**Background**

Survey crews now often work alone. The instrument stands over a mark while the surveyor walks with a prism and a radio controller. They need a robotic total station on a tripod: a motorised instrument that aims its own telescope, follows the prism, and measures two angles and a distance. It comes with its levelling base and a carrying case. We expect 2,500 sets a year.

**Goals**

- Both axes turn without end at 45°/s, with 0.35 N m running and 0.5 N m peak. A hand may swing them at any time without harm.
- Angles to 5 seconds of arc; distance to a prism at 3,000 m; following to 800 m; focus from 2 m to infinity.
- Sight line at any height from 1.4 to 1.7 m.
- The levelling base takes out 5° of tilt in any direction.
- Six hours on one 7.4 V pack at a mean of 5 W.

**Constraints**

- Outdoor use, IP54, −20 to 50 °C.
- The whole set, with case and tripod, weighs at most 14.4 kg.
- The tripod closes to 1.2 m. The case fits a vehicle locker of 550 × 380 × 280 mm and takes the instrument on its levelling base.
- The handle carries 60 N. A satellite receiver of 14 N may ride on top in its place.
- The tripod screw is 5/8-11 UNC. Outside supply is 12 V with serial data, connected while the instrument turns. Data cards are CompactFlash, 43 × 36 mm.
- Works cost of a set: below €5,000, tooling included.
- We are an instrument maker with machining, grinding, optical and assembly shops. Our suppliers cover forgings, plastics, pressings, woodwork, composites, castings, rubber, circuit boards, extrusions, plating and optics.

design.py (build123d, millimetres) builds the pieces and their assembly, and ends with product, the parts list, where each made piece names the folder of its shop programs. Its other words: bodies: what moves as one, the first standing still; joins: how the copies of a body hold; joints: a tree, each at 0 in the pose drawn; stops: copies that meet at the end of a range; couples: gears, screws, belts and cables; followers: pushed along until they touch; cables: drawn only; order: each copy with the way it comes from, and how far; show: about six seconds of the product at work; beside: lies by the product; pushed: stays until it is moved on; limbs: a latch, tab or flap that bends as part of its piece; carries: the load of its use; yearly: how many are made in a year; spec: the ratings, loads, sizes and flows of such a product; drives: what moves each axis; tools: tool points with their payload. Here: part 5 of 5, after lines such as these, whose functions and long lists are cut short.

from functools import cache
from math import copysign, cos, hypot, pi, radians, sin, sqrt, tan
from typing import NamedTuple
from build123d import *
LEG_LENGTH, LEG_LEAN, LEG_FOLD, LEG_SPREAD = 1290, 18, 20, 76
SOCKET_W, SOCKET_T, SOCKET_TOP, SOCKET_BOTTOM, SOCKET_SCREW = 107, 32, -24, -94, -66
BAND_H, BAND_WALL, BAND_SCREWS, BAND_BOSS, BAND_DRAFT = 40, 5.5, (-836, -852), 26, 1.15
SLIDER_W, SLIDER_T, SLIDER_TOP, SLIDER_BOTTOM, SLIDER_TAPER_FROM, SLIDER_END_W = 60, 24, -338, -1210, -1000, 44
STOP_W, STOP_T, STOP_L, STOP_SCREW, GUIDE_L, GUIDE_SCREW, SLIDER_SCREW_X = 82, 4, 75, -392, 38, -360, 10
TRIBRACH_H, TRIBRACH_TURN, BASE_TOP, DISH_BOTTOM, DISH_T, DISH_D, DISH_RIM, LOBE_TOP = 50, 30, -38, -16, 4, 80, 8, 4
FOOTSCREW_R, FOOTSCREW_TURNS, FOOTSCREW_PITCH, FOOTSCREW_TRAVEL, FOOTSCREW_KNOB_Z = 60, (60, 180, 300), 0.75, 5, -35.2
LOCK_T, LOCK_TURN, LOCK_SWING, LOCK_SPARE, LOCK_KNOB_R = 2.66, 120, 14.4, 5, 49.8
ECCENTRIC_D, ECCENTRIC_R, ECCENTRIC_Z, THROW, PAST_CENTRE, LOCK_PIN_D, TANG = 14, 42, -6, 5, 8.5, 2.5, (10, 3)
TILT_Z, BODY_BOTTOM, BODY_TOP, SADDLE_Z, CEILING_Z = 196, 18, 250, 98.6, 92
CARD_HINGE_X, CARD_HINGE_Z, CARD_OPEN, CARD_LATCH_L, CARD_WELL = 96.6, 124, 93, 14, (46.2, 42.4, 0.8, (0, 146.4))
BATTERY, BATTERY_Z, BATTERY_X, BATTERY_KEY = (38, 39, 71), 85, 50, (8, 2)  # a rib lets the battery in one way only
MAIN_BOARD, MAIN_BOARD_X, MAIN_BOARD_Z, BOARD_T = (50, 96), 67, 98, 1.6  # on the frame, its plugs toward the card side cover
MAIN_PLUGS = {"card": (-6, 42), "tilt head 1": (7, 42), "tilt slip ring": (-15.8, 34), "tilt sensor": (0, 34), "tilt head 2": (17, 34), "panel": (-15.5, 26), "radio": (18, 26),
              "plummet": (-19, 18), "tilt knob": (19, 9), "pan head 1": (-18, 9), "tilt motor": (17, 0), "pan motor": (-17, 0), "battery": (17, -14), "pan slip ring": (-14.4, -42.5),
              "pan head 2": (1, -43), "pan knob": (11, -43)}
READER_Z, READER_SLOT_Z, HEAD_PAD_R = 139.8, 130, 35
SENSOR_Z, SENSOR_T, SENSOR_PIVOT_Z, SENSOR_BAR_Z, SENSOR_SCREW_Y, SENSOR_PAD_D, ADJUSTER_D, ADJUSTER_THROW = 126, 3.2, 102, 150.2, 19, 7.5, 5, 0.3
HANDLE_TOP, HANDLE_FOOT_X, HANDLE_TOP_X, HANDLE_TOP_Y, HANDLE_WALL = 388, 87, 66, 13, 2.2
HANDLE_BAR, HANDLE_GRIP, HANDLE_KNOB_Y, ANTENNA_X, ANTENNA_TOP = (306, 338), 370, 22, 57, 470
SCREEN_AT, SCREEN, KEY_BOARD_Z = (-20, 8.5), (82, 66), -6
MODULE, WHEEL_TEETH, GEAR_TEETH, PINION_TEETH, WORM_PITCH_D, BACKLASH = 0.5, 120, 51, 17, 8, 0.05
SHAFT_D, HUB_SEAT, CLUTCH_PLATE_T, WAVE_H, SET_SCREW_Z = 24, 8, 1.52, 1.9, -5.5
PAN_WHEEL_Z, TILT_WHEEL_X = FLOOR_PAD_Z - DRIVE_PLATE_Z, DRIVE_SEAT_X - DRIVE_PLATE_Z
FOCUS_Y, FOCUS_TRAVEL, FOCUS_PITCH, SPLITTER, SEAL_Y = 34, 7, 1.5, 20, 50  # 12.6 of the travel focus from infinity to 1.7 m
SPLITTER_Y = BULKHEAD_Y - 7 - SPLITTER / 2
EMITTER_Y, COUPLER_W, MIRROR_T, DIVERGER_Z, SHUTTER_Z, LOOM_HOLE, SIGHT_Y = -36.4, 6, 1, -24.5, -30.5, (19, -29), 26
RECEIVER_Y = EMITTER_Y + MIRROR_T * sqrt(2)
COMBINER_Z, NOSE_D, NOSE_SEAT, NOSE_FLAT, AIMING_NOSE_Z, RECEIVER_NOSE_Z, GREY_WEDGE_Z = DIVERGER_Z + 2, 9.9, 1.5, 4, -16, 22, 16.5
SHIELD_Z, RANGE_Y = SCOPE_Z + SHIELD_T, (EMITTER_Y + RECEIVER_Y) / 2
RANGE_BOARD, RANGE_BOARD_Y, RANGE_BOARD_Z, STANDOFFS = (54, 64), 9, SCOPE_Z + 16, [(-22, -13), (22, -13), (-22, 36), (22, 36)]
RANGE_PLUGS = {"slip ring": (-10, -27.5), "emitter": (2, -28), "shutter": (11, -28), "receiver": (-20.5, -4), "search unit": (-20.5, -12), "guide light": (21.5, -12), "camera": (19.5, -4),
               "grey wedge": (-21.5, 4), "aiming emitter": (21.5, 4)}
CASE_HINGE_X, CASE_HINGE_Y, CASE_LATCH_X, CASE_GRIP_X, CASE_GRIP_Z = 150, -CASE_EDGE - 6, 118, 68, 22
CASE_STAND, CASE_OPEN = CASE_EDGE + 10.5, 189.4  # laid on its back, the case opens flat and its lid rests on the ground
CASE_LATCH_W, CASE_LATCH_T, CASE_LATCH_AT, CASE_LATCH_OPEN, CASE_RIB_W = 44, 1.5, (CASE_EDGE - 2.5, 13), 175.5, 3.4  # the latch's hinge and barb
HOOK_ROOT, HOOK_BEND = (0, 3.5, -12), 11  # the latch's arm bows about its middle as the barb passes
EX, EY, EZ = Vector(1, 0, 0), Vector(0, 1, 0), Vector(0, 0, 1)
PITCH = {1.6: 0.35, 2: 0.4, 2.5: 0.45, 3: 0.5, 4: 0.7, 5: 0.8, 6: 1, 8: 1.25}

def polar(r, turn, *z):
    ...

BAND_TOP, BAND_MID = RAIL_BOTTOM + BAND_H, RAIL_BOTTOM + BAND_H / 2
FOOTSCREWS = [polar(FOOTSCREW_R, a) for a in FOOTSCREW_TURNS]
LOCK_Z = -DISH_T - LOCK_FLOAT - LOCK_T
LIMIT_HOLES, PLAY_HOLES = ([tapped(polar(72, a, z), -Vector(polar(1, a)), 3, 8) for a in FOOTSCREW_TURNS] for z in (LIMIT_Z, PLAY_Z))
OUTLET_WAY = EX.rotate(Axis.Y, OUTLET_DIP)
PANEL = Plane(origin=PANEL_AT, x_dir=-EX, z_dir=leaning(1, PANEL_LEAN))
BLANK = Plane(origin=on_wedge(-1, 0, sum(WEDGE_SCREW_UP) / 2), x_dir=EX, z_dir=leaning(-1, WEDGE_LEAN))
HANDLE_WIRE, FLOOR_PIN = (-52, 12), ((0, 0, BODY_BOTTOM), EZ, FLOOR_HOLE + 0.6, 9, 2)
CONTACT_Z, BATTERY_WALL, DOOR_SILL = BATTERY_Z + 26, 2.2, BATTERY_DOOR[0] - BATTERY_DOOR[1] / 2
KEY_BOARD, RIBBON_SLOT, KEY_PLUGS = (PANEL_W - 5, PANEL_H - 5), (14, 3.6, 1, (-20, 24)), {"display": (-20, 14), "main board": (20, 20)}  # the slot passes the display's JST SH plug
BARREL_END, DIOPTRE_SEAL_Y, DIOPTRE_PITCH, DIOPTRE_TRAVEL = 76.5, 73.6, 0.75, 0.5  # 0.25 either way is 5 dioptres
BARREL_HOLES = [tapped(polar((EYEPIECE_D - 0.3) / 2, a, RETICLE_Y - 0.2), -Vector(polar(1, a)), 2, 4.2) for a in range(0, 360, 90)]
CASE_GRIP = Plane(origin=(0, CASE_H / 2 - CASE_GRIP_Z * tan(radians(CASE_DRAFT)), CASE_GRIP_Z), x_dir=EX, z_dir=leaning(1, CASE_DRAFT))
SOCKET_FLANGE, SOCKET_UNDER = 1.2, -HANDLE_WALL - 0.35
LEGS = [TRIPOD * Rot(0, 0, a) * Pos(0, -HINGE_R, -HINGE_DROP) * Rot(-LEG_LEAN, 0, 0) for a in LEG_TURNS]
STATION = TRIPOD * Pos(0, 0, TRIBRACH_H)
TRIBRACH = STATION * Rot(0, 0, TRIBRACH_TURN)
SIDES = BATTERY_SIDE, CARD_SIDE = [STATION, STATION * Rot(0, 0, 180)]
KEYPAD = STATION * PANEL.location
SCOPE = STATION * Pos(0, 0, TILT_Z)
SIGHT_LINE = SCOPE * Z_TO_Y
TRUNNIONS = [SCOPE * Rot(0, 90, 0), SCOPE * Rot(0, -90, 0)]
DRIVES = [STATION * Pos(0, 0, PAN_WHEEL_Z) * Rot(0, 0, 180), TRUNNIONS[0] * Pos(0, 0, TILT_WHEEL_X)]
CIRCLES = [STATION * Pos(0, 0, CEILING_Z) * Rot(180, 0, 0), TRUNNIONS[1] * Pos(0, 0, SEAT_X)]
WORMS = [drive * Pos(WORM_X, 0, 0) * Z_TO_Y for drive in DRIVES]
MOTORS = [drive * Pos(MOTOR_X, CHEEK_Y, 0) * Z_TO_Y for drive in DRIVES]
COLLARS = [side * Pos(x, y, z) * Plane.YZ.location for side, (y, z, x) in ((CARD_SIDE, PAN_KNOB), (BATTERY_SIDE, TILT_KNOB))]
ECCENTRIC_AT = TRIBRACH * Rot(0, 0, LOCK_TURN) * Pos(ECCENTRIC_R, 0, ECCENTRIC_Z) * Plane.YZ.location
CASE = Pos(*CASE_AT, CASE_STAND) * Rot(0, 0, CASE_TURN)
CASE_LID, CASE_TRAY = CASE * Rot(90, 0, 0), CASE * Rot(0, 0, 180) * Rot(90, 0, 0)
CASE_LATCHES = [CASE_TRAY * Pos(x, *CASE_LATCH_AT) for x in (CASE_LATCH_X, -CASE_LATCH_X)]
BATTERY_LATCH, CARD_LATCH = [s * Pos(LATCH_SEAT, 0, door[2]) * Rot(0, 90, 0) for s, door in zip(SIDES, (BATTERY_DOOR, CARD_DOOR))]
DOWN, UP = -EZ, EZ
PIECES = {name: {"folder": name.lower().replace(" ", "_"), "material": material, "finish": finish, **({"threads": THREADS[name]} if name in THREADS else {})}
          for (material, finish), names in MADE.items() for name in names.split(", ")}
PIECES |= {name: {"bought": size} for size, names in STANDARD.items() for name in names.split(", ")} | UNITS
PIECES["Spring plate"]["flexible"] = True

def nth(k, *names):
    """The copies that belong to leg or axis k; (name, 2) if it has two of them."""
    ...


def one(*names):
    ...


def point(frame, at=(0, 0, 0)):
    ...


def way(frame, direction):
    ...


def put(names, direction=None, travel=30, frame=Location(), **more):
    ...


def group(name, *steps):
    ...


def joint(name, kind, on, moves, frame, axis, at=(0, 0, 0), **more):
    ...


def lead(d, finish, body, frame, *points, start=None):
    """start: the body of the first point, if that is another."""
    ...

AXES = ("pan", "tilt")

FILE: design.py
ON_SHAFT = ["Clutch hub", "Worm wheel", "Clutch plate", "Clutch spring", "Clutch nut", "Clutch nut screw", "Clutch set screw", "Circle hub", "Encoder circle", "Slip ring rotor"]
BODIES = {
    "tripod head": one("Tripod head"),
    **{f"leg {k + 1}": nth(k, "Leg socket", "Hinge pin", ("Rail", 2), ("Rail screw", 2), "Rail jaw", "Rail nut jaw", ("Jaw screw", 2), "Clamp band", ("Band screw", 4), "Clamp pad") for k in range(3)},
    **{f"lower leg {k + 1}": nth(k, "Sliding leg", "Leg stop", "Leg guide", ("Stop screw", 4), "Shoe", ("Shoe screw", 2), "Point") for k in range(3)},
    **{f"leg clamp {k + 1}": nth(k, "Wing screw") for k in range(3)},
    **{f"footscrew {k + 1}": nth(k, "Footscrew", "Footscrew knob") for k in range(3)},
    "tribrach": one("Tribrach dish", ("Footscrew nut", 3), ("Footscrew cap", 3), "Circular level", "Level cushion", ("Level screw", 3), "Lock spring", "Lock keeper", ("Keeper screw", 3),
                    "Lock screw", ("Limit screw", 3), ("Play screw", 3), "Foot", ("Stud", 3), "Foot cap", "Plummet window", "Supply fuse", "Foot connector",
                    "Supply socket", ("Foot screw", 3), "Pan sleeve", "Thrust bearing housing washer", "Thrust bearing balls", *ON_SHAFT),
    "lock": one("Lock ring"),
    "lock knob": one("Lock eccentric", "Lock pin", "Lock knob"),
    "alidade": nth(1, "Level cushion") + one(
        "Alidade frame", "Saddle level", ("Saddle level screw", 3), "Pan spindle", "Spindle nut", ("Spindle screw", 4), "Thrust bearing shaft washer", "Laser plummet", ("Drive bracket", 2), ("Pan drive screw", 2),
        ("Drive plate", 2), ("Swing pivot", 2), ("Swing spring", 2), ("Swing stop", 2), ("Mesh plunger", 2), ("Read head prism", 4), "Sensor washer", "Sensor pivot", "Sensor adjuster",
        ("Tilt drive screw", 2), ("Worm bearing outer ring", 4), ("Motor", 2), ("Motor screw", 4), ("Encoder read head", 4), ("Read head screw", 8), ("Slip ring stator", 2),
        ("Slip ring peg", 2), ("Bearing housing", 2), ("Housing screw", 6), ("Tilt bearing outer ring", 2), "Bearing spring", "Bearing spacer", "Tilt sensor", ("Sensor screw", 2),
        ("Cover gasket", 2), "Battery side cover", "Card side cover", ("Cover screw", 4), ("Long cover screw", 4), "Battery door", "Battery door seal", ("Latch insert", 2), "Battery latch",
        "Latch seal", "Latch retainer", "Card door gasket", ("Wedge gasket", 2), "Panel gasket", "Handle socket", "Handle plug",
        "Battery", "Battery contacts", "Main board", ("Main board screw", 4), ("Knob encoder body", 2), ("Knob encoder nut", 2), "Blank cover",
        ("Blank cover screw", 4), "Panel back", ("Panel mount screw", 4), ("Panel insert", 6), "Key board", "Display", "Display tape", "Key mat", "Panel front", ("Panel screw", 6), "Handle rear",
        "Handle front", ("Handle screw", 3), ("Handle knob", 4), "Radio modem", ("Radio screw", 2), "Antenna socket", "Antenna"),
    **{f"{axis} worm": nth(k, "Worm", ("Worm bearing inner ring", 2), "Worm spring", "Worm clip", "Spur gear") for k, axis in enumerate(AXES)},
    **{f"{axis} rotor": nth(k, "Motor rotor", "Pinion", "Pinion set screw") for k, axis in enumerate(AXES)},
    **{f"{axis} knob": nth(k, "Drive knob", "Knob encoder shaft") for k, axis in enumerate(AXES)},
    "card door": one("Card door", "Card reader", ("Card door pivot", 2)),
    "card latch": one("Card latch"),
    "telescope": nth(1, *ON_SHAFT) + one(
        "Telescope body", ("Trunnion", 2), ("Trunnion screw", 6), ("Tilt bearing inner ring", 2), "Objective cell", "Objective lens", "Lens ring", "Cell set screw", "Coupling mirror",
        "Cell key", ("Spider pin", 2), "Mirror spider", ("Splitter pin", 3), "Aiming emitter", "Beam combiner", "Grey wedge",
        "Splitter prism", "Receiver mirror", "Focus tube", "Erecting prism", "Reticle", "Reticle cell", ("Reticle screw", 4), "Eyepiece barrel", "Dioptre seal", ("Shield", 2), ("Shield screw", 8),
        ("Module washer", 8), ("Module screw", 8), "Reference shutter", "Diverging lens", "Distance receiver",
        "Aiming camera", "Laser emitter", "Search unit", "Guide light", ("Standoff", 4), "Distance board", ("Distance board screw", 4), "Upper telescope cover", "Lower telescope cover",
        ("Telescope gasket", 2), ("Telescope cover screw", 8), ("Search window", 2), "Guide window", "Coarse sight", "Sight screw"),
    "focus ring": one("Focus sleeve", "Focus seal", "Focus ring"),
    "focus slide": one("Focus slide", "Focus lens", "Focus nut", "Focus pin"),
    "eyepiece": one("Eyepiece cell", "Eyepiece lens", "Dioptre ring"),
    "case lid": one("Case lid") + nth(1, "Cradle"),
    **{f"case latch {k + 1}": nth(k, "Case latch") for k in range(2)},
}


def joins(kind, *pairs):
    """(pieces, holder) or (pieces, holder, copies of the holder, pieces on each)."""
    return [[name, f"{holder}-{k + 1}", kind] for piece, holder, holders, each in [(*p, 1, 1)[:4] for p in pairs] for k in range(holders) for name in nth(k, (piece, each))]


JOINS = (joins("press", ("Hinge pin", "Leg socket", 3, 1), ("Footscrew knob", "Footscrew", 3, 1), ("Footscrew nut", "Tribrach dish", 1, 3),
               ("Footscrew cap", "Footscrew nut", 3, 1), ("Lock pin", "Lock eccentric"), ("Spur gear", "Worm", 2, 1), ("Swing stop", "Drive plate", 2, 1),
               ("Worm bearing outer ring", "Drive bracket", 2, 2), ("Tilt bearing inner ring", "Trunnion", 2, 1),
               ("Slip ring peg", "Pan spindle"), ("Slip ring peg", "Slip ring stator", 2, 1), ("Case seal", "Case tray"), ("Drive knob", "Knob encoder shaft", 2, 1), ("Latch insert", "Battery side cover"),
               ("Panel insert", "Panel back", 1, 6), ("Focus pin", "Focus nut"), ("Focus pin", "Focus slide"), ("Cell key", "Telescope body"), ("Splitter pin", "Telescope body", 1, 3),
               ("Spider pin", "Objective cell", 1, 2),
               ("Latch retainer", "Battery latch"), ("Standoff", "Shield", 1, 4), ("Case hinge pin", "Case tray", 1, 2), ("Case latch pin", "Case tray", 1, 2))
         + joins("glue", ("Arm screw", "Head plate"), ("Hinge screw", "Tripod head", 1, 3), ("Limit screw", "Tribrach dish", 1, 3), ("Stud", "Foot", 1, 3), ("Spindle nut", "Pan spindle"),
                 ("Swing pivot", "Drive plate", 2, 1), ("Sensor pivot", "Alidade frame"), ("Focus tube", "Telescope body"), ("Eyepiece barrel", "Focus tube"))
         + joins("glue", ("Objective lens", "Objective cell"), ("Supply fuse", "Foot"), ("Foot connector", "Foot"), ("Laser plummet", "Pan spindle"), ("Encoder circle", "Circle hub", 2, 1), ("Slip ring rotor", "Pan sleeve"),
                 ("Circle hub", "Pan sleeve"), ("Read head prism", "Encoder read head", 4, 1), ("Foot cap", "Foot"), ("Plummet window", "Foot cap"), ("Sensor adjuster", "Alidade frame"),
                 ("Mirror spider", "Objective cell"), ("Beam combiner", "Reference shutter"), ("Grey wedge", "Distance receiver"),
                 ("Thrust bearing housing washer", "Pan sleeve"), ("Display", "Display tape"), ("Display tape", "Panel front"), ("Lock knob", "Lock eccentric"), ("Supply socket", "Foot"),
                 ("Battery contacts", "Battery side cover"), ("Focus ring", "Focus sleeve"), ("Dioptre ring", "Eyepiece cell"),
                 ("Coupling mirror", "Objective lens"), ("Splitter prism", "Focus tube"), ("Receiver mirror", "Coupling mirror"), ("Focus lens", "Focus slide"),
                 ("Erecting prism", "Focus tube"), ("Reticle", "Reticle cell"), ("Eyepiece lens", "Eyepiece cell"), ("Reference shutter", "Laser emitter"), ("Diverging lens", "Reference shutter"),
                 ("Card reader", "Card door"), ("Card door gasket", "Card side cover"), ("Handle socket", "Alidade frame"), ("Handle plug", "Handle rear"),
                 ("Search unit", "Shield"), ("Search window", "Upper telescope cover", 1, 2), ("Guide window", "Lower telescope cover"))
         + joins("glue", ("Handle front", "Handle rear"), ("Antenna socket", "Handle rear"), ("Antenna socket", "Handle front"), ("Pan spindle", "Alidade frame"),
                 ("Objective cell", "Telescope body"))  # sealant in the lap joint, and on the spindle's spigot and the cell's shoulder
         + joins("clamp", ("Rail", "Rail jaw", 3, 2), ("Rail", "Rail nut jaw", 3, 2))
         + [["Slip ring peg-2", "Bearing housing-2", "press"], ["Latch insert-2", "Card side cover-1", "press"],
            ["Slip ring rotor-2", "Trunnion-2", "glue"], ["Circle hub-2", "Trunnion-2", "glue"], ["Guide light-1", "Shield-2", "glue"], ["Cradle-1", "Case tray-1", "press"], ["Cradle-2", "Case lid-1", "press"]])

LEG_IN, LEG_OUT = SOCKET_BOTTOM - SLIDER_TOP - STOP_T, SLIDER_TOP - STOP_L - BAND_TOP
JOINTS, STOPS, COUPLES = [], [], []
for k, leg in enumerate(LEGS):
    n = k + 1
    JOINTS += [joint(f"leg hinge {n}", "hinge", "tripod head", f"leg {n}", leg, -EX, range=[-LEG_FOLD, LEG_SPREAD], lifted=True, holds_by=[f"Hinge pin-{n}", f"Hinge cap-{(k + 1) % 3 + 1}"]),
               joint(f"leg clamp {n}", "screw", f"leg {n}", f"leg clamp {n}", leg, EY, (0, BAND_BOSS, BAND_MID), range=[0, 180], pitch=1.25),
               joint(f"leg slide {n}", "slide", f"leg {n}", f"lower leg {n}", leg, DOWN, (0, 0, BAND_MID), range=[-LEG_IN, LEG_OUT], lifted=True,
                     after={f"leg clamp {n}": 180}, holds_by=[f"Clamp pad-{n}", f"Sliding leg-{n}"]),
               joint(f"footscrew {n}", "hinge", "tripod head", f"footscrew {n}", TRIBRACH, UP, (*FOOTSCREWS[k], BASE_TOP))]
    STOPS += [{"joint": f"leg slide {n}", "at": -LEG_IN, "between": nth(k, "Leg stop", "Leg socket")}, {"joint": f"leg slide {n}", "at": LEG_OUT, "between": nth(k, "Leg stop", "Clamp band")}]
    STOPS += [{"joint": f"leg hinge {n}", "at": LEG_SPREAD, "between": [f"Leg socket-{n}", "Head plate-1"]}]
    COUPLES += [{"follows": f"footscrew {n}", "drive": "levelling", "ratio": -360 / FOOTSCREW_PITCH, "between": nth(k, "Footscrew", "Footscrew nut")}]

# The three footscrews raise the dish together
JOINTS += [joint("levelling", "slide", "tripod head", "tribrach", STATION, UP, range=[-FOOTSCREW_TRAVEL, FOOTSCREW_TRAVEL]),
           joint("lock", "hinge", "tribrach", "lock", STATION, UP, (0, 0, LOCK_Z), holds_by=one("Lock spring", "Lock ring")),
           joint("lock knob", "hinge", "tribrach", "lock knob", ECCENTRIC_AT, UP, range=[0, 180 + 2 * PAST_CENTRE], holds_by=one("Lock screw", "Lock eccentric")),
           joint("pan", "hinge", "tribrach", "alidade", STATION, UP, (0, 0, PAN_WHEEL_Z)),
           joint("tilt", "hinge", "alidade", "telescope", SCOPE, -EX),
           joint("focus ring", "hinge", "telescope", "focus ring", SCOPE, EY, (0, SEAL_Y, 0), range=[s * 360 * FOCUS_TRAVEL / FOCUS_PITCH for s in (-1, 1)]),
           joint("focus", "slide", "telescope", "focus slide", SCOPE, EY, (0, FOCUS_Y, 0)),
           joint("dioptre", "screw", "telescope", "eyepiece", SCOPE, EY, (0, BARREL_END, 0), range=[-360 * DIOPTRE_TRAVEL / DIOPTRE_PITCH, 5 * 360], pitch=DIOPTRE_PITCH,
                 comes_out=True, holds_by=one("Dioptre seal", "Dioptre ring"))]
JOINTS += [joint("card latch", "screw", "alidade", "card latch", CARD_LATCH, UP, range=[0, 7.5 * 360], pitch=PITCH[4], comes_out=True, holds_by=one("Card latch", "Card door")),
           joint("card door", "hinge", "alidade", "card door", CARD_SIDE, EY, (CARD_HINGE_X, 0, CARD_HINGE_Z), range=[0, CARD_OPEN], after={"card latch": 90}, holds_by=one("Card latch", "Card door"))]
STOPS += [{"joint": "card door", "at": CARD_OPEN, "between": one("Card door", "Card side cover")}, {"joint": "case lid", "at": CASE_OPEN, "between": one("Case lid", "Case tray")}]
for k, latch in enumerate(CASE_LATCHES):
    JOINTS += [joint(f"case latch {k + 1}", "hinge", "tripod head", f"case latch {k + 1}", latch, EX, range=[0, CASE_LATCH_OPEN], after={f"latch hook {k + 1}": HOOK_BEND},
                     holds_by=[f"Case latch-{k + 1}", "Case lid-1"])]
    STOPS += [{"joint": f"case latch {k + 1}", "at": CASE_LATCH_OPEN, "between": [f"Case latch-{k + 1}", "Case tray-1"]}]
JOINTS += [joint("case lid", "hinge", "tripod head", "case lid", CASE, EX, (0, 0, CASE_HINGE_Y), range=[0, CASE_OPEN], lifted=True, after={"case latch 1": 90, "case latch 2": 90},
                 holds_by=one("Case latch", "Case lid"))]
STOPS += [{"joint": "lock knob", "at": at, "between": one("Lock pin", "Tribrach dish")} for at in (0, 180 + 2 * PAST_CENTRE)]
STOPS += [{"joint": "levelling", "at": FOOTSCREW_TRAVEL, "between": one("Limit screw", "Footscrew")}, {"joint": "levelling", "at": -FOOTSCREW_TRAVEL, "between": one("Footscrew nut", "Footscrew knob")}]
COUPLES += [{"follows": "focus", "drive": "focus ring", "ratio": -FOCUS_PITCH / 360, "between": one("Focus nut", "Focus sleeve")}]
for k, axis in enumerate(AXES):
    JOINTS += [joint(f"{axis} worm", "hinge", "alidade", f"{axis} worm", WORMS[k], UP), joint(f"{axis} rotor", "hinge", "alidade", f"{axis} rotor", MOTORS[k], UP),
               joint(f"{axis} knob", "hinge", "alidade", f"{axis} knob", COLLARS[k], UP)]
    COUPLES += [{"follows": f"{axis} worm", "drive": axis, "ratio": WHEEL_TEETH, "between": nth(k, "Worm", "Worm wheel")},
                {"follows": f"{axis} rotor", "drive": f"{axis} worm", "ratio": -GEAR_TEETH / PINION_TEETH, "between": nth(k, "Pinion", "Spur gear")}]


def leg_steps(k):
    leg = LEGS[k]
    return group(f"leg {k + 1}", put(nth(k, "Leg socket")), put(nth(k, "Hinge pin"), EX, 80, leg), put(nth(k, ("Rail", 2)), DOWN, 80, leg), put(nth(k, ("Rail screw", 2)), EY, 30, leg),
                 *[put(nth(k, name), DOWN, 70, leg) for name in ("Rail nut jaw", "Rail jaw")], put(nth(k, ("Jaw screw", 2)), EY, 30, leg),
                 put(nth(k, "Clamp band"), DOWN, 50, leg), *[put(nth(2 * k + i, ("Band screw", 2)), EX * side, 25, leg) for i, side in enumerate((-1, 1))],
                 put(nth(k, "Clamp pad"), path=[way(leg, EY * -10), way(leg, DOWN * 50)]), put(nth(k, "Sliding leg"), DOWN, 550, leg),
                 put(nth(k, "Leg stop"), EY, 40, leg), put(nth(2 * k, ("Stop screw", 2)), EY, 30, leg),
                 put(nth(k, "Leg guide"), -EY, 40, leg), put(nth(2 * k + 1, ("Stop screw", 2)), -EY, 30, leg), put(nth(k, "Wing screw"), EY, 30, leg),
                 put(nth(k, "Shoe"), DOWN, 60, leg), put(nth(k, ("Shoe screw", 2)), EY, 30, leg), put(nth(k, "Point"), DOWN, 25, leg))


def clutch_steps(k):
    return group(f"{AXES[k]} clutch", put(nth(k, "Clutch hub")), *[put(nth(k, name), UP, 20, DRIVES[k]) for name in ("Worm wheel", "Clutch plate", "Clutch spring", "Clutch nut")],
                 put(nth(k, "Clutch nut screw"), EY, 10, DRIVES[k]))


def drive_steps(k):
    worm, rings = WORMS[k], list(zip(nth(k, ("Worm bearing inner ring", 2)), nth(k, ("Worm bearing outer ring", 2))))
    return group(f"{AXES[k]} drive", put(nth(k, "Drive plate")),
                 *[put(nth(k, name), UP, 30, DRIVES[k]) for name in ("Swing stop", "Drive bracket", "Swing spring", "Swing pivot")],
                 put(nth(k, "Mesh plunger"), DOWN, 15, worm), put(nth(k, "Motor", "Motor rotor"), DOWN, 55, worm), put(nth(k, ("Motor screw", 2)), UP, 15, worm),
                 put(nth(k, "Worm"), UP, 60, worm), put(list(rings[0]), UP, 15, worm), put(list(rings[1]), DOWN, 15, worm),
                 *[put(nth(k, name), direction, 15, worm) for name, direction in (("Worm spring", DOWN), ("Worm clip", -EX), ("Spur gear", UP), ("Pinion", UP), ("Pinion set screw", EX))])


def circle_steps(k):
    return group(f"{AXES[k]} circle", put(nth(k, "Circle hub")), put(nth(k, "Encoder circle"), UP, 15, CIRCLES[k]))


def knob_steps(k):
    collar = COLLARS[k]
    return [put(nth(k, "Knob encoder body", "Knob encoder shaft"), DOWN, 50, collar), put(nth(k, "Knob encoder nut"), UP, 20, collar), put(nth(k, "Drive knob"), UP, 20, collar)]


def cover_steps(k, cover):
    side = SIDES[k]
    return [put(nth(k, "Cover gasket"), EX, 35, side), put(cover, EX, 45, side), put(nth(k, ("Cover screw", 2), ("Long cover screw", 2)), EX, 50, side)]


def housing_steps(k, preload):
    name, trunnion = f"bearing housing {k + 1}", TRUNNIONS[k]
    return [put(nth(k, "Trunnion"), UP, 50, trunnion), put(nth(k, ("Trunnion screw", 3)), UP, 55, trunnion),
            group(name, put(nth(k, "Bearing housing")), put(preload, DOWN, 20, trunnion), put(nth(k, "Tilt bearing inner ring", "Tilt bearing outer ring"), DOWN, 20, trunnion)),
            put("@" + name, UP, 50, trunnion), put(nth(k, ("Housing screw", 3)), UP, 45, trunnion)]


TELESCOPE_STEPS = group(
    "telescope", put("Telescope body-1"), put(one(("Splitter pin", 3)), -EY, 90), put("Cell key-1", UP, 15),
    group("focus tube", put("Focus tube-1"), group("slide", put("Focus slide-1"), put("Focus lens-1", -EY, 10)), put("@slide", -EY, 35), put("Focus nut-1", EY, 55), put("Focus pin-1", EX, 15),
          put("Erecting prism-1", EY)),
    put("@focus tube", EY, 50), group("focus sleeve", put("Focus sleeve-1"), put("Focus seal-1", EY, 20), put("Focus ring-1", EY, 20)), put("@focus sleeve", EY, 60),
    group("barrel", put("Eyepiece barrel-1"), group("reticle", put("Reticle cell-1"), put("Reticle-1", -EY, 10)), put("@reticle", -EY, 15),
          *[put(nth(k, "Reticle screw"), -h.way, 10, SIGHT_LINE) for k, h in enumerate(BARREL_HOLES)], put("Dioptre seal-1", EY, 10)), put("@barrel", EY, 20),
    group("eyepiece", put("Eyepiece cell-1"), put("Eyepiece lens-1", -EY, 20), put("Dioptre ring-1", EY, 20)), put("@eyepiece", EY, 20), put("Splitter prism-1", UP, 50),
    group("objective", put("Objective cell-1"), put("Objective lens-1", -EY), put("Lens ring-1", -EY, 20), put(one(("Spider pin", 2)), EY, 10), put("Mirror spider-1", EY, 10),
          put("Coupling mirror-1", EY, 15), put("Receiver mirror-1", EY, 15)),
    put("@objective", -EY, 55), put("Cell set screw-1", DOWN, 15),
    group("lower deck", put("Shield-2"), put(one("Laser emitter", "Aiming emitter"), DOWN), *[put(nth(1, (name, 4)), DOWN, 15) for name in ("Module washer", "Module screw")],
          *[put(one(name), UP, 10) for name in ("Reference shutter", "Diverging lens", "Beam combiner")], put("Guide light-1", DOWN)), put("@lower deck", DOWN), put(nth(1, ("Shield screw", 4)), DOWN, 40),
    put("Telescope gasket-2", DOWN, 45),
    group("lower cover", put("Lower telescope cover-1"), put("Coarse sight-1", DOWN, 10), put("Sight screw-1", UP, 50), put("Guide window-1", -EY, 10)), put("@lower cover", DOWN, 50),
    put(nth(1, ("Telescope cover screw", 4)), DOWN, 50))
# The telescope's top stays open until the slip ring's plug has come in through the trunnion.
UPPER_DECK_STEPS = [
    group("upper deck", put("Shield-1"), put(one(("Standoff", 4)), DOWN, 25), put(one("Distance receiver", "Aiming camera"), UP),
          *[put(one((name, 4)), UP, 15) for name in ("Module washer", "Module screw")], put("Grey wedge-1", DOWN, 10), put("Search unit-1", UP)), put("@upper deck", UP), put(one(("Shield screw", 4)), UP, 40),
    put("Distance board-1", UP), put(one(("Distance board screw", 4)), UP, 15), put("Telescope gasket-1", UP, 45), put("Upper telescope cover-1", UP, 50),
    put(nth(0, ("Telescope cover screw", 4)), UP, 50), put(one(("Search window", 2)), -EY, 10)]
PAN_AXIS_STEPS = group(
    "pan axis", put("Pan spindle-1"), put("Slip ring peg-1", DOWN, 20), put(one("Thrust bearing shaft washer", "Thrust bearing balls", "Thrust bearing housing washer"), DOWN, 100),
    group("pan sleeve", put("Pan sleeve-1"), clutch_steps(0), put("@pan clutch", UP, 55), put("Clutch set screw-1", EX, 25, DRIVES[0]),
          circle_steps(0), put("@pan circle", UP), put(one("Slip ring rotor", "Slip ring stator"), UP, 20)),
    put("@pan sleeve", DOWN, 95), put("Spindle nut-1", DOWN, 15), put("Laser plummet-1", DOWN))
INSTRUMENT_STEPS = group(
    "instrument", put("Alidade frame-1"), PAN_AXIS_STEPS, put("@pan axis", DOWN, 90), put(one(("Spindle screw", 4)), UP, 20),
    put("Level cushion-2", UP, 15), put("Saddle level-1", UP, 15), put(one(("Saddle level screw", 3)), UP, 15),
    *[step for k, side in enumerate((1, -1)) for step in (group(f"read head {k + 1}", put(nth(k, "Encoder read head")), put(nth(k, "Read head prism"), DOWN, 10)),
                                                          put(f"@read head {k + 1}", EX * side, 50))], put(one(("Read head screw", 4)), DOWN, 90),
    drive_steps(0), put("@pan drive", path=[[-3, 0, 0], [0, 0, 2.5], [-52, 0, 0]]), put(one(("Pan drive screw", 2)), DOWN, 20),
    group("foot", put("Foot-1"), put(one(("Stud", 3)), DOWN, 20), put("Supply socket-1", OUTLET_WAY, 25, TRIBRACH), put(one("Supply fuse", "Foot connector"), UP, 20)),
    put("@foot", DOWN), put(one(("Foot screw", 3)), DOWN, 25), group("foot cap", put("Foot cap-1"), put("Plummet window-1", UP, 15)), put("@foot cap", DOWN, 15),
    TELESCOPE_STEPS, put("@telescope", UP, 160), *housing_steps(0, "Bearing spring-1"), *housing_steps(1, "Bearing spacer-1"),
    put("Slip ring peg-2", -EX, 45), put(nth(1, "Slip ring rotor", "Slip ring stator"), -EX), put(nth(1, ("Encoder read head", 2)), -EX, 45), put(nth(1, ("Read head screw", 4)), -EX, 50),
    circle_steps(1), put("@tilt circle", -EX, 20), put(nth(1, ("Read head prism", 2)), -EX, 10), *UPPER_DECK_STEPS,
    clutch_steps(1), put("@tilt clutch", EX), put("Clutch set screw-2", DOWN, 20),
    drive_steps(1), put("@tilt drive", path=[[0, 0, -4], [45, 0, 0]]), put(one(("Tilt drive screw", 2)), EX, 45),
    *[put(one(name), -EX) for name in ("Tilt sensor", "Sensor washer", "Sensor pivot", "Main board", ("Main board screw", 4), "Sensor adjuster", ("Sensor screw", 2))], put("Handle socket-1", UP, 10),
    group("battery side", put("Battery side cover-1"), put("Latch insert-1", EX, 20), put("Battery contacts-1", -EX, 10), *knob_steps(1)), *cover_steps(0, "@battery side"),
    *[put(nth(k, "Wedge gasket"), BLANK.z_dir, 10, side) for k, side in enumerate(SIDES)], put("Panel back-1", UP, 30, KEYPAD), put(one(("Panel mount screw", 4)), UP, 35, KEYPAD),
    put(one(("Panel insert", 6)), UP, 10, KEYPAD), put("Panel gasket-1", UP, 10, KEYPAD),
    group("panel", put("Panel front-1"), *[put(one(name), DOWN, 20, KEYPAD) for name in ("Display tape", "Display", "Key mat")], put("Key board-1", DOWN, 15, KEYPAD)), put("@panel", UP, 20, KEYPAD),
    put(one(("Panel screw", 6)), UP, 20, KEYPAD), put("Blank cover-1", BLANK.z_dir, 20), put(one(("Blank cover screw", 4)), BLANK.z_dir, 20),
    group("card side", put("Card side cover-1"), put("Latch insert-2", -EX, 20), put("Card door gasket-1", -EX, 20),
          group("card door", put("Card door-1"), put("Card reader-1", EX, 15)), put("@card door", -EX, 20), put("Card door pivot-1", EY, 15), put("Card door pivot-2", -EY, 15),
          put("Card latch-1", -EX, 20), *knob_steps(0)), *cover_steps(1, "@card side"),
    put("Battery-1", EX, 60),
    group("battery door", put("Battery door-1"), put("Battery door seal-1", -EX, 35), put("Latch seal-1", EX, 10), put("Battery latch-1", EX, 20), put("Latch retainer-1", -EX, 10)),
    put("@battery door", EX, 40),
    group("handle", put("Handle rear-1"), put("Radio modem-1", -EY, 15), put(one(("Radio screw", 2)), -EY, 15), put(one("Handle plug", "Antenna socket"), -EY, 25), put("Handle front-1", -EY),
          put(one(("Handle screw", 3)), EY), put("Antenna-1", UP, 10)),
    put("@handle", UP), put(nth(0, ("Handle knob", 2)), EY), put(nth(1, ("Handle knob", 2)), -EY),
    group("dish", put("Tribrach dish-1"), put(one(("Footscrew nut", 3)), DOWN, 35), put(one(("Footscrew cap", 3), "Level cushion"), UP, 15), put("Circular level-1", UP, 15),
          put(one(("Level screw", 3)), DOWN, 20)), put("@dish", DOWN),
    put("Lock spring-1", DOWN, 15), put("Lock ring-1", DOWN, 20, turn={"at": point(STATION), "axis": [0, 0, 1], "angle": LOCK_SWING}), put("Lock keeper-1", DOWN, 15),
    put(one(("Keeper screw", 3)), DOWN, 20), group("lock knob", put("Lock eccentric-1"), put("Lock pin-1", DOWN, 10, ECCENTRIC_AT), put("Lock knob-1", UP, 10, ECCENTRIC_AT)),
    put("@lock knob", UP, 25, ECCENTRIC_AT), put("Lock screw-1", DOWN, 10))
ORDER = [
    put(one(("Hinge cap", 3))), *[step for k in range(3) for step in (leg_steps(k), put(f"@leg {k + 1}", path=[[0, 0, 7], way(LEGS[k], -EY * 150)]))],
    put("Tripod head-1", UP), put(one(("Hinge spring", 3)), DOWN, 10), put(one(("Hinge screw", 3)), DOWN, 35),
    group("head plate", put("Head plate-1"), put("Swing arm-1", DOWN, 10), put("Arm screw-1", DOWN, 15), put("Centre screw-1", DOWN), put("Centre screw clip-1", -EX, 14)),
    put("@head plate", UP, 80), put(one(("Plate screw", 3)), UP),
    group("base", put("Tribrach base-1"), put(one(("Footscrew", 3)), UP, 10), put("Spring plate-1", UP, 45), put(one(("Spring plate screw", 3)), UP, 15), put(one(("Footscrew knob", 3)), UP, 45)),
    put("@base", UP, 20), INSTRUMENT_STEPS, put("@instrument", UP), *[put(nth(k, "Limit screw", "Play screw"), -h.way, 20, TRIBRACH) for k, h in enumerate(LIMIT_HOLES)],
    group("case", put("Case tray-1"), put("Case handle-1", UP, 10), *[put(one((name, 2)), DOWN, 25, CASE_TRAY * CASE_GRIP.location) for name in ("Case handle washer", "Case handle screw")],
          put("Cradle-1", DOWN, 130, CASE_TRAY), put("Case seal-1", UP, 10, CASE_LID), group("lid", put("Case lid-1"), put("Cradle-2", DOWN, 130, CASE_LID)), put("@lid", UP, 30, CASE_LID),
          put(one(("Case latch", 2)), path=[way(CASE_LID, UP * 0.7), [0, 0, 20]]), *[put(nth(k, "Case hinge pin", "Case latch pin"), EX * side, 55, CASE) for k, side in enumerate((-1, 1))]),
    put("@case", UP)]

# Supply: the battery (7.4 V, 2 A at most) and the foot's socket (12 V, fused there, through the pan slip ring) meet at the main board behind a fuse.
# The ON key closes a transistor switch behind it, which the controller holds, and opens to switch off. The STOP key puts both bridges to sleep; there are no brakes.
# Rails on the main board: VM (5.5 to 12 V, 1.6 A) for two H-bridges that run from 4 V, the motors' 0.75 A peak each, and the telescope; 3.3 V (0.6 A) for the rest.
# Each has a lead of its own to a keyed plug there: motors, four read heads, two knobs, tilt sensor, plummet, panel, card reader, radio, both slip rings.
# The distance board makes 5 V and 3.3 V for both emitters, shutter, grey wedge, receiver, camera, search unit and guide light. Leads from a side cover have a loop to spare.
PLUG_H, BOARD_EDGE = 4.3, MAIN_BOARD[0] / 2 + 4
TO = {name: (-MAIN_BOARD_X - BOARD_T - PLUG_H, -y, MAIN_BOARD_Z + z, EX) for name, (y, z) in MAIN_PLUGS.items()}
TO_RANGE = {name: (x, RANGE_BOARD_Y + y, RANGE_BOARD_Z + BOARD_T + PLUG_H, DOWN) for name, (x, y) in RANGE_PLUGS.items()}
BEHIND_KEYS = KEY_BOARD_Z - BOARD_T - PLUG_H


def round_board(name, side, z, shift=0):
    """A lead's last points: past an edge of the main board at the height z, and into its plug."""
    x, y, plug_z, inward = TO[name]
    return [(-MAIN_BOARD_X, side * BOARD_EDGE, z, -EX), (x - 6, (side * BOARD_EDGE + y) / 2 + shift, (z + plug_z) / 2, (0, y - side * BOARD_EDGE, plug_z - z)), (x, y + shift, plug_z, inward)]


CABLES = [
    *[lead(1.2, colour, "alidade", STATION, (BATTERY_X - BATTERY_WALL - 1, 7 * side, CONTACT_Z, (-1, -0.3, -1)), (43.5, -9 + 3 * side, 98 - side, (0, -0.6, -1)),
           (41, -22 + side, 84 - 2 * side, (-1, -1, -0.4)), (24, -29, 82 - 1.5 * side, -EX), (-30, -29, 82 - 1.5 * side, -EX), *round_board("battery", -1, 82 - 1.5 * side, 2 * side))
      for colour, side in (("red", -1), ("white", 0), ("black", 1))],  # plus, thermistor, minus
    lead(1.6, "black", "alidade", STATION, (68, -9, 145, -EY), (68, -21, 145, -EY), (69, -27, 138, DOWN), (69, -24.2, 127, DOWN), (68, -24.4, 118, DOWN), (62, -28, 106, (-0.6, -0.2, -1)),
         (48, -29, 90, (-1, 0, -0.5)), (30, -31, 86, -EX), (-30, -31, 86, -EX), *round_board("tilt motor", -1, 92)),
    lead(1.6, "grey", "alidade", STATION, (88, -22, 153, -EX), (81, -24, 145, DOWN), (78, -24.2, 127, DOWN), (77, -24.4, 118, DOWN), (76, -29, 104, DOWN), (74, -29, 58, DOWN),
         (64, -29, 48, -EX), (52, -29, 60, UP), (30, -31, 77, -EX), (-30, -31, 77, -EX), (-54, -31, 90, (-1, 0, 1)), *round_board("tilt knob", -1, 103)),
    lead(1.6, "black", "alidade", STATION, (-51, 9, 43, EY), (-51, 21, 43, EY), (-54, 29, 55, UP), (-56, 31, 82, UP), *round_board("pan motor", 1, 94)),
    lead(1.6, "grey", "alidade", STATION, (-84.8, -22.5, 31.5, EX), (-78, -20, 40, UP), (-82, -14, 100, UP), (-82, -6, 108, EY), (-82, 0, 100, DOWN), (-81, -9, 62, DOWN), TO["pan knob"]),
    lead(1.6, "blue", "alidade", STATION, (-41, 0, 70, -EX), (-58, -1, 60, (-0.6, 0, -1)), (-67, -1, 46.5, -EX), (-77, -1, 49.5, UP), TO["pan head 2"]),
    lead(1.6, "blue", "alidade", STATION, (38, 4.2, 72, EY), (34, 22, 73, (-0.6, 1, 0)), (14, 31, 75, -EX), (-30, 29, 75, -EX), (-52, 28, 90, (-1, 0, 1)), *round_board("pan head 1", 1, 103)),
    lead(1.6, "blue", "alidade", STATION, (-73, -4.2, 158.5, -EY), (-78, -9, 150, DOWN), TO["tilt head 1"]),
    lead(1.6, "blue", "alidade", STATION, (-66, -4.2, 233.5, -EY), (-66, -22, 219, (0, -0.6, -1)), (-66, -29, 196, DOWN), (-68, -24, 160, (-0.3, 0.2, -1)), (-78, -17, 141, DOWN), TO["tilt head 2"]),
    lead(2, "black", "alidade", STATION, (-65, 15.5, 180.5, (0, 1, -1)), (-67, 20, 164, DOWN), (-78, 17, 142, DOWN), TO["tilt slip ring"]),
    lead(2.8, "red", "alidade", STATION, (-15.5, 15.5, 73, (-1, 1, 0)), (-36, 22, 72, -EX), (-55, 26, 73, -EX), *round_board("pan slip ring", 1, 73)),
    # From the foot's socket: plus (AWG 24) through the fuse, minus (AWG 24) and the serial pair, by way of the foot connector to the pan slip ring
    lead(1.2, "red", "tribrach", TRIBRACH, (35.5, 1.5, 13.8, -OUTLET_WAY), (30.5, 4, 12.5, (-0.5, 1, -1)), (28.6, 10.1, 7.5, polar(1, 118, 0))),
    lead(1.2, "red", "tribrach", TRIBRACH, (24.4, 18.1, 7.5, polar(1, 118, 0)), (15, 25, 12.6, (-1, 0.6, 0)), (-6.8, 29.9, 8, polar(1, 205, 0))),
    *[lead(1.2, colour, "tribrach", TRIBRACH, (35.5, -1.5 * k, 13.8, -OUTLET_WAY), (28 - 1.4 * k, 8, 14.5, (-0.5, 1, 0)), (15, 26.6 - 3.2 * k, 14, (-1, 0.6, 0)), (-6.8 + 0.8 * k, 31.5 - 3.2 * k, 8, polar(1, 205, 0)))
      for k, colour in enumerate(("black", "white"))],
    # The pan slip ring's flat tail has no plug: six ways, two each for plus and minus, which end in the foot connector
    lead(0.3, "white", "tribrach", TRIBRACH, (0, SHAFT_D / 2, 71, (0, -0.5, -1)), (0, 11.1, 67, DOWN), (0, 11.1, 34, DOWN), (0, 15.5, 25, (0, 0.6, -1)), (-16, 15, 18, (-1, 0, -0.5)),
         (-24, 19, 12.5, (0, 0.6, -1)), (-18.6, 24.4, 7.5, polar(1, 25, 0))),
    lead(1.2, "red", "alidade", STATION, (0, 0, 20, UP), (0, 0, 83, UP), (0, 6, 90.4, EY), (0, 30, 90, EY), (-10, 35, 88, -EX), (-40, 26, 88, -EX), (-56, 27, 102, (-1, 0, 1)),
         *round_board("plummet", 1, 110)),
    *[lead(1.2, colour, "alidade", STATION, *[(*(PANEL.from_local_coords((*KEY_PLUGS["main board"], z)) + EX * side), -PANEL.z_dir) for z in (BEHIND_KEYS, -25)],
           (-44, 32, 79 + side, (-1, -0.3, 0.6)), (-59, 31.5, 100 + side, (-0.4, 0, 1)), *round_board("panel", 1, 114.4 + side, side))
      for colour, side in (("red", -1.4), ("black", 0), ("white", 1.4))],
    lead(0.5, "white", "alidade", KEYPAD, (*RIBBON_SLOT[3], KEY_BOARD_Z, DOWN), (*RIBBON_SLOT[3], BEHIND_KEYS, DOWN), (*KEY_PLUGS["display"], BEHIND_KEYS, UP)),
    lead(1.2, "blue", "alidade", STATION, (-61, -12, SENSOR_Z + 6, -EY), (-61, -24, 131.5, -EY), (-MAIN_BOARD_X, -BOARD_EDGE, 133, -EX), (-80, -20, 128, EY), (-80, -5, 130, EY), TO["tilt sensor"]),
    lead(0.5, "white", "alidade", STATION, (8 - CARD_HINGE_X, 0, READER_SLOT_Z, EX), (-83.5, 0, 126, DOWN), (-84, 3, 84, DOWN), (-84, 7, 78, EY), (-84, 11, 84, UP), (-82, 7, 132, UP), TO["card"],
         start="card door"),
    lead(1.6, "grey", "alidade", STATION, (*HANDLE_WIRE, BODY_TOP - 4.5, DOWN), (-55, 22, 225, (0, 0.7, -1)), (-56, 33, 196, DOWN), (-56, 27, 168, (0, -0.3, -1)), (-60, 0, 150, -EY),
         (-68, -12, 150, -EX), (-82, -22, 138, DOWN), TO["radio"]),
    lead(1.6, "grey", "alidade", STATION, (*HANDLE_WIRE, BODY_TOP + 10, UP), (-53, 8, 276, UP), (-59, 3, 302, UP), (-51, 2, 313, EX), (-35, 3, 314, EX)),
    lead(1.2, "black", "alidade", STATION, (27, 0, 329, EX), (48, 0, 331, EX), (60, 0, 345, UP), (ANTENNA_X, 0, HANDLE_TOP + SOCKET_UNDER - 5, UP)),
    lead(2.4, "black", "telescope", SCOPE, (-60, -14.4, 0, EX), (-56.8, -11, 0, EY), (-51, -4, 0, EX), (-30, -4, 0, EX), (-22, -20, 12, (0, -0.8, 1)), (-19, -29, 32, UP), (-15, -28, 52, UP),
         (-12, -23, 59, EY), TO_RANGE["slip ring"]),
    lead(1.2, "red", "telescope", SCOPE, (6.5, EMITTER_Y, -39, EX), (15, -33, -39, (1, 0.6, 0)), (19, -31, -32, UP), (24, -31, 0, UP), (17, -30, 33, UP), (7, -26, 52, (-0.4, 0, 1)),
         (3, -22, 57, EY), TO_RANGE["emitter"]),
    lead(1.2, "red", "telescope", SCOPE, (-6.5, SPLITTER_Y, -39, -EX), (-16, -8, -41, -EY), (-19, -29, -32, UP), (-22, -30, -22, (0.3, 0.5, 1)), (-23, -33, 0, UP), (-22, -31, 33, UP),
         (-21, -27, 55, (0.2, 0.5, 1)), (0, -6, 64, (1, 1, 0)), (17, 10, 61, (1, 0.6, -0.3)), TO_RANGE["aiming emitter"]),
    lead(1.2, "white", "telescope", SCOPE, (-14, RECEIVER_Y, 20, -EX), (-19, -33.5, 26, UP), (-19, -32.5, 35, UP), (-25, -24, 54, (0, 0.6, 1)), (-25, 4, 60, EY), TO_RANGE["grey wedge"]),
    lead(1.2, "white", "telescope", SCOPE, (12, EMITTER_Y + 3, -26, EX), (21, -29, -15, UP), (22, -28, 0, UP), (17, -27, 33, UP), (12, -26, 52, UP), (11, -22.5, 57, EY), TO_RANGE["shutter"]),
    lead(1, "black", "telescope", SCOPE, (12, EMITTER_Y - 3, -26, EX), (22, -38, -10, UP), (22, -38, 10, UP), (14, -36, 26, (-1, 0, 0.3)), (NOSE_D / 2, RECEIVER_Y, 27, -EX)),  # the reference fibre
    lead(1.2, "yellow", "telescope", SCOPE, (-14, -36, -55, EY), (4, -26, -52, EX), (21, -27, -36, UP), (26, -26, 0, UP), (22, -27, 33, UP), (20, -25, 52, (0, 0.4, 1)), (21, -12, 59, EY),
         TO_RANGE["guide light"]),
    lead(1.2, "blue", "telescope", SCOPE, (-18, -36, 57, EY), (-21, -14, 60, EY), TO_RANGE["search unit"]),
    lead(1.2, "blue", "telescope", SCOPE, (-3, RECEIVER_Y, SHIELD_Z + 11, UP), (-6, -26, 62, EY), (-18, -2, 62, (-0.3, 1, 0)), TO_RANGE["receiver"]),
    lead(1.2, "blue", "telescope", SCOPE, (9, SPLITTER_Y, 41, EX), (24, 4, 41, EX), (29, 5, 48, UP), (25, 5, 57, -EX), TO_RANGE["camera"]),
]

product = {
    "name": "Robotic total station on a tripod",
    "yearly": 2500,
    "pieces": PIECES,
    "bodies": BODIES,
    "joins": JOINS,
    "joints": JOINTS,
    "stops": STOPS,
    "couples": COUPLES,
    "followers": [{"joint": "lock", "between": one("Lock ring", "Lock pin"), "pushed": True}],
    "limbs": [{"name": f"latch hook {k + 1}", "of": f"Case latch-{k + 1}", "box": [[-23, -4, -30], [23, 7, HOOK_ROOT[2]]], "at": point(latch, HOOK_ROOT), "axis": way(latch, EX),
               "range": [0, HOOK_BEND]} for k, latch in enumerate(CASE_LATCHES)],
    "drives": [{"joint": axis, "by": nth(k, "Motor", "Motor rotor"), "rated": 0.35, "peak": 0.5, "speed": 45, "brake": False} for k, axis in enumerate(AXES)],
    "tools": [{"on": "Objective cell-1", "at": point(SCOPE, (0, -82, 0)), "payload_kg": 0}],
    "cables": CABLES,
    "order": ORDER,
    "beside": one("Case tray"),
    "carries": [{"on": one("Handle rear", "Handle front"), "newtons": 14}],  # a satellite receiver, whose adapter takes the handle's place on the lugs
    "show": [{"move": {"pan": 200, "tilt": 12}, "seconds": 2}, {"move": {"pan": 150, "tilt": -8, "focus ring": 180}, "seconds": 1},
             {"move": {"pan": -30, "tilt": 188}, "seconds": 2.5}, {"move": {"pan": 0, "tilt": 0, "focus ring": 0}, "seconds": 2}],
    "spec": {"grams": 14400, "volts": 7.4, "watts": 5, "run_hours": 6, "ip": 54, "use": "outdoor", "celsius": [-20, 50],
             "loads": [{"on": "Handle rear-1", "newtons": 60, "way": [0, 0, 1], "at": point(STATION, (0, 3, HANDLE_GRIP))}]},  # carried with its tribrach
}
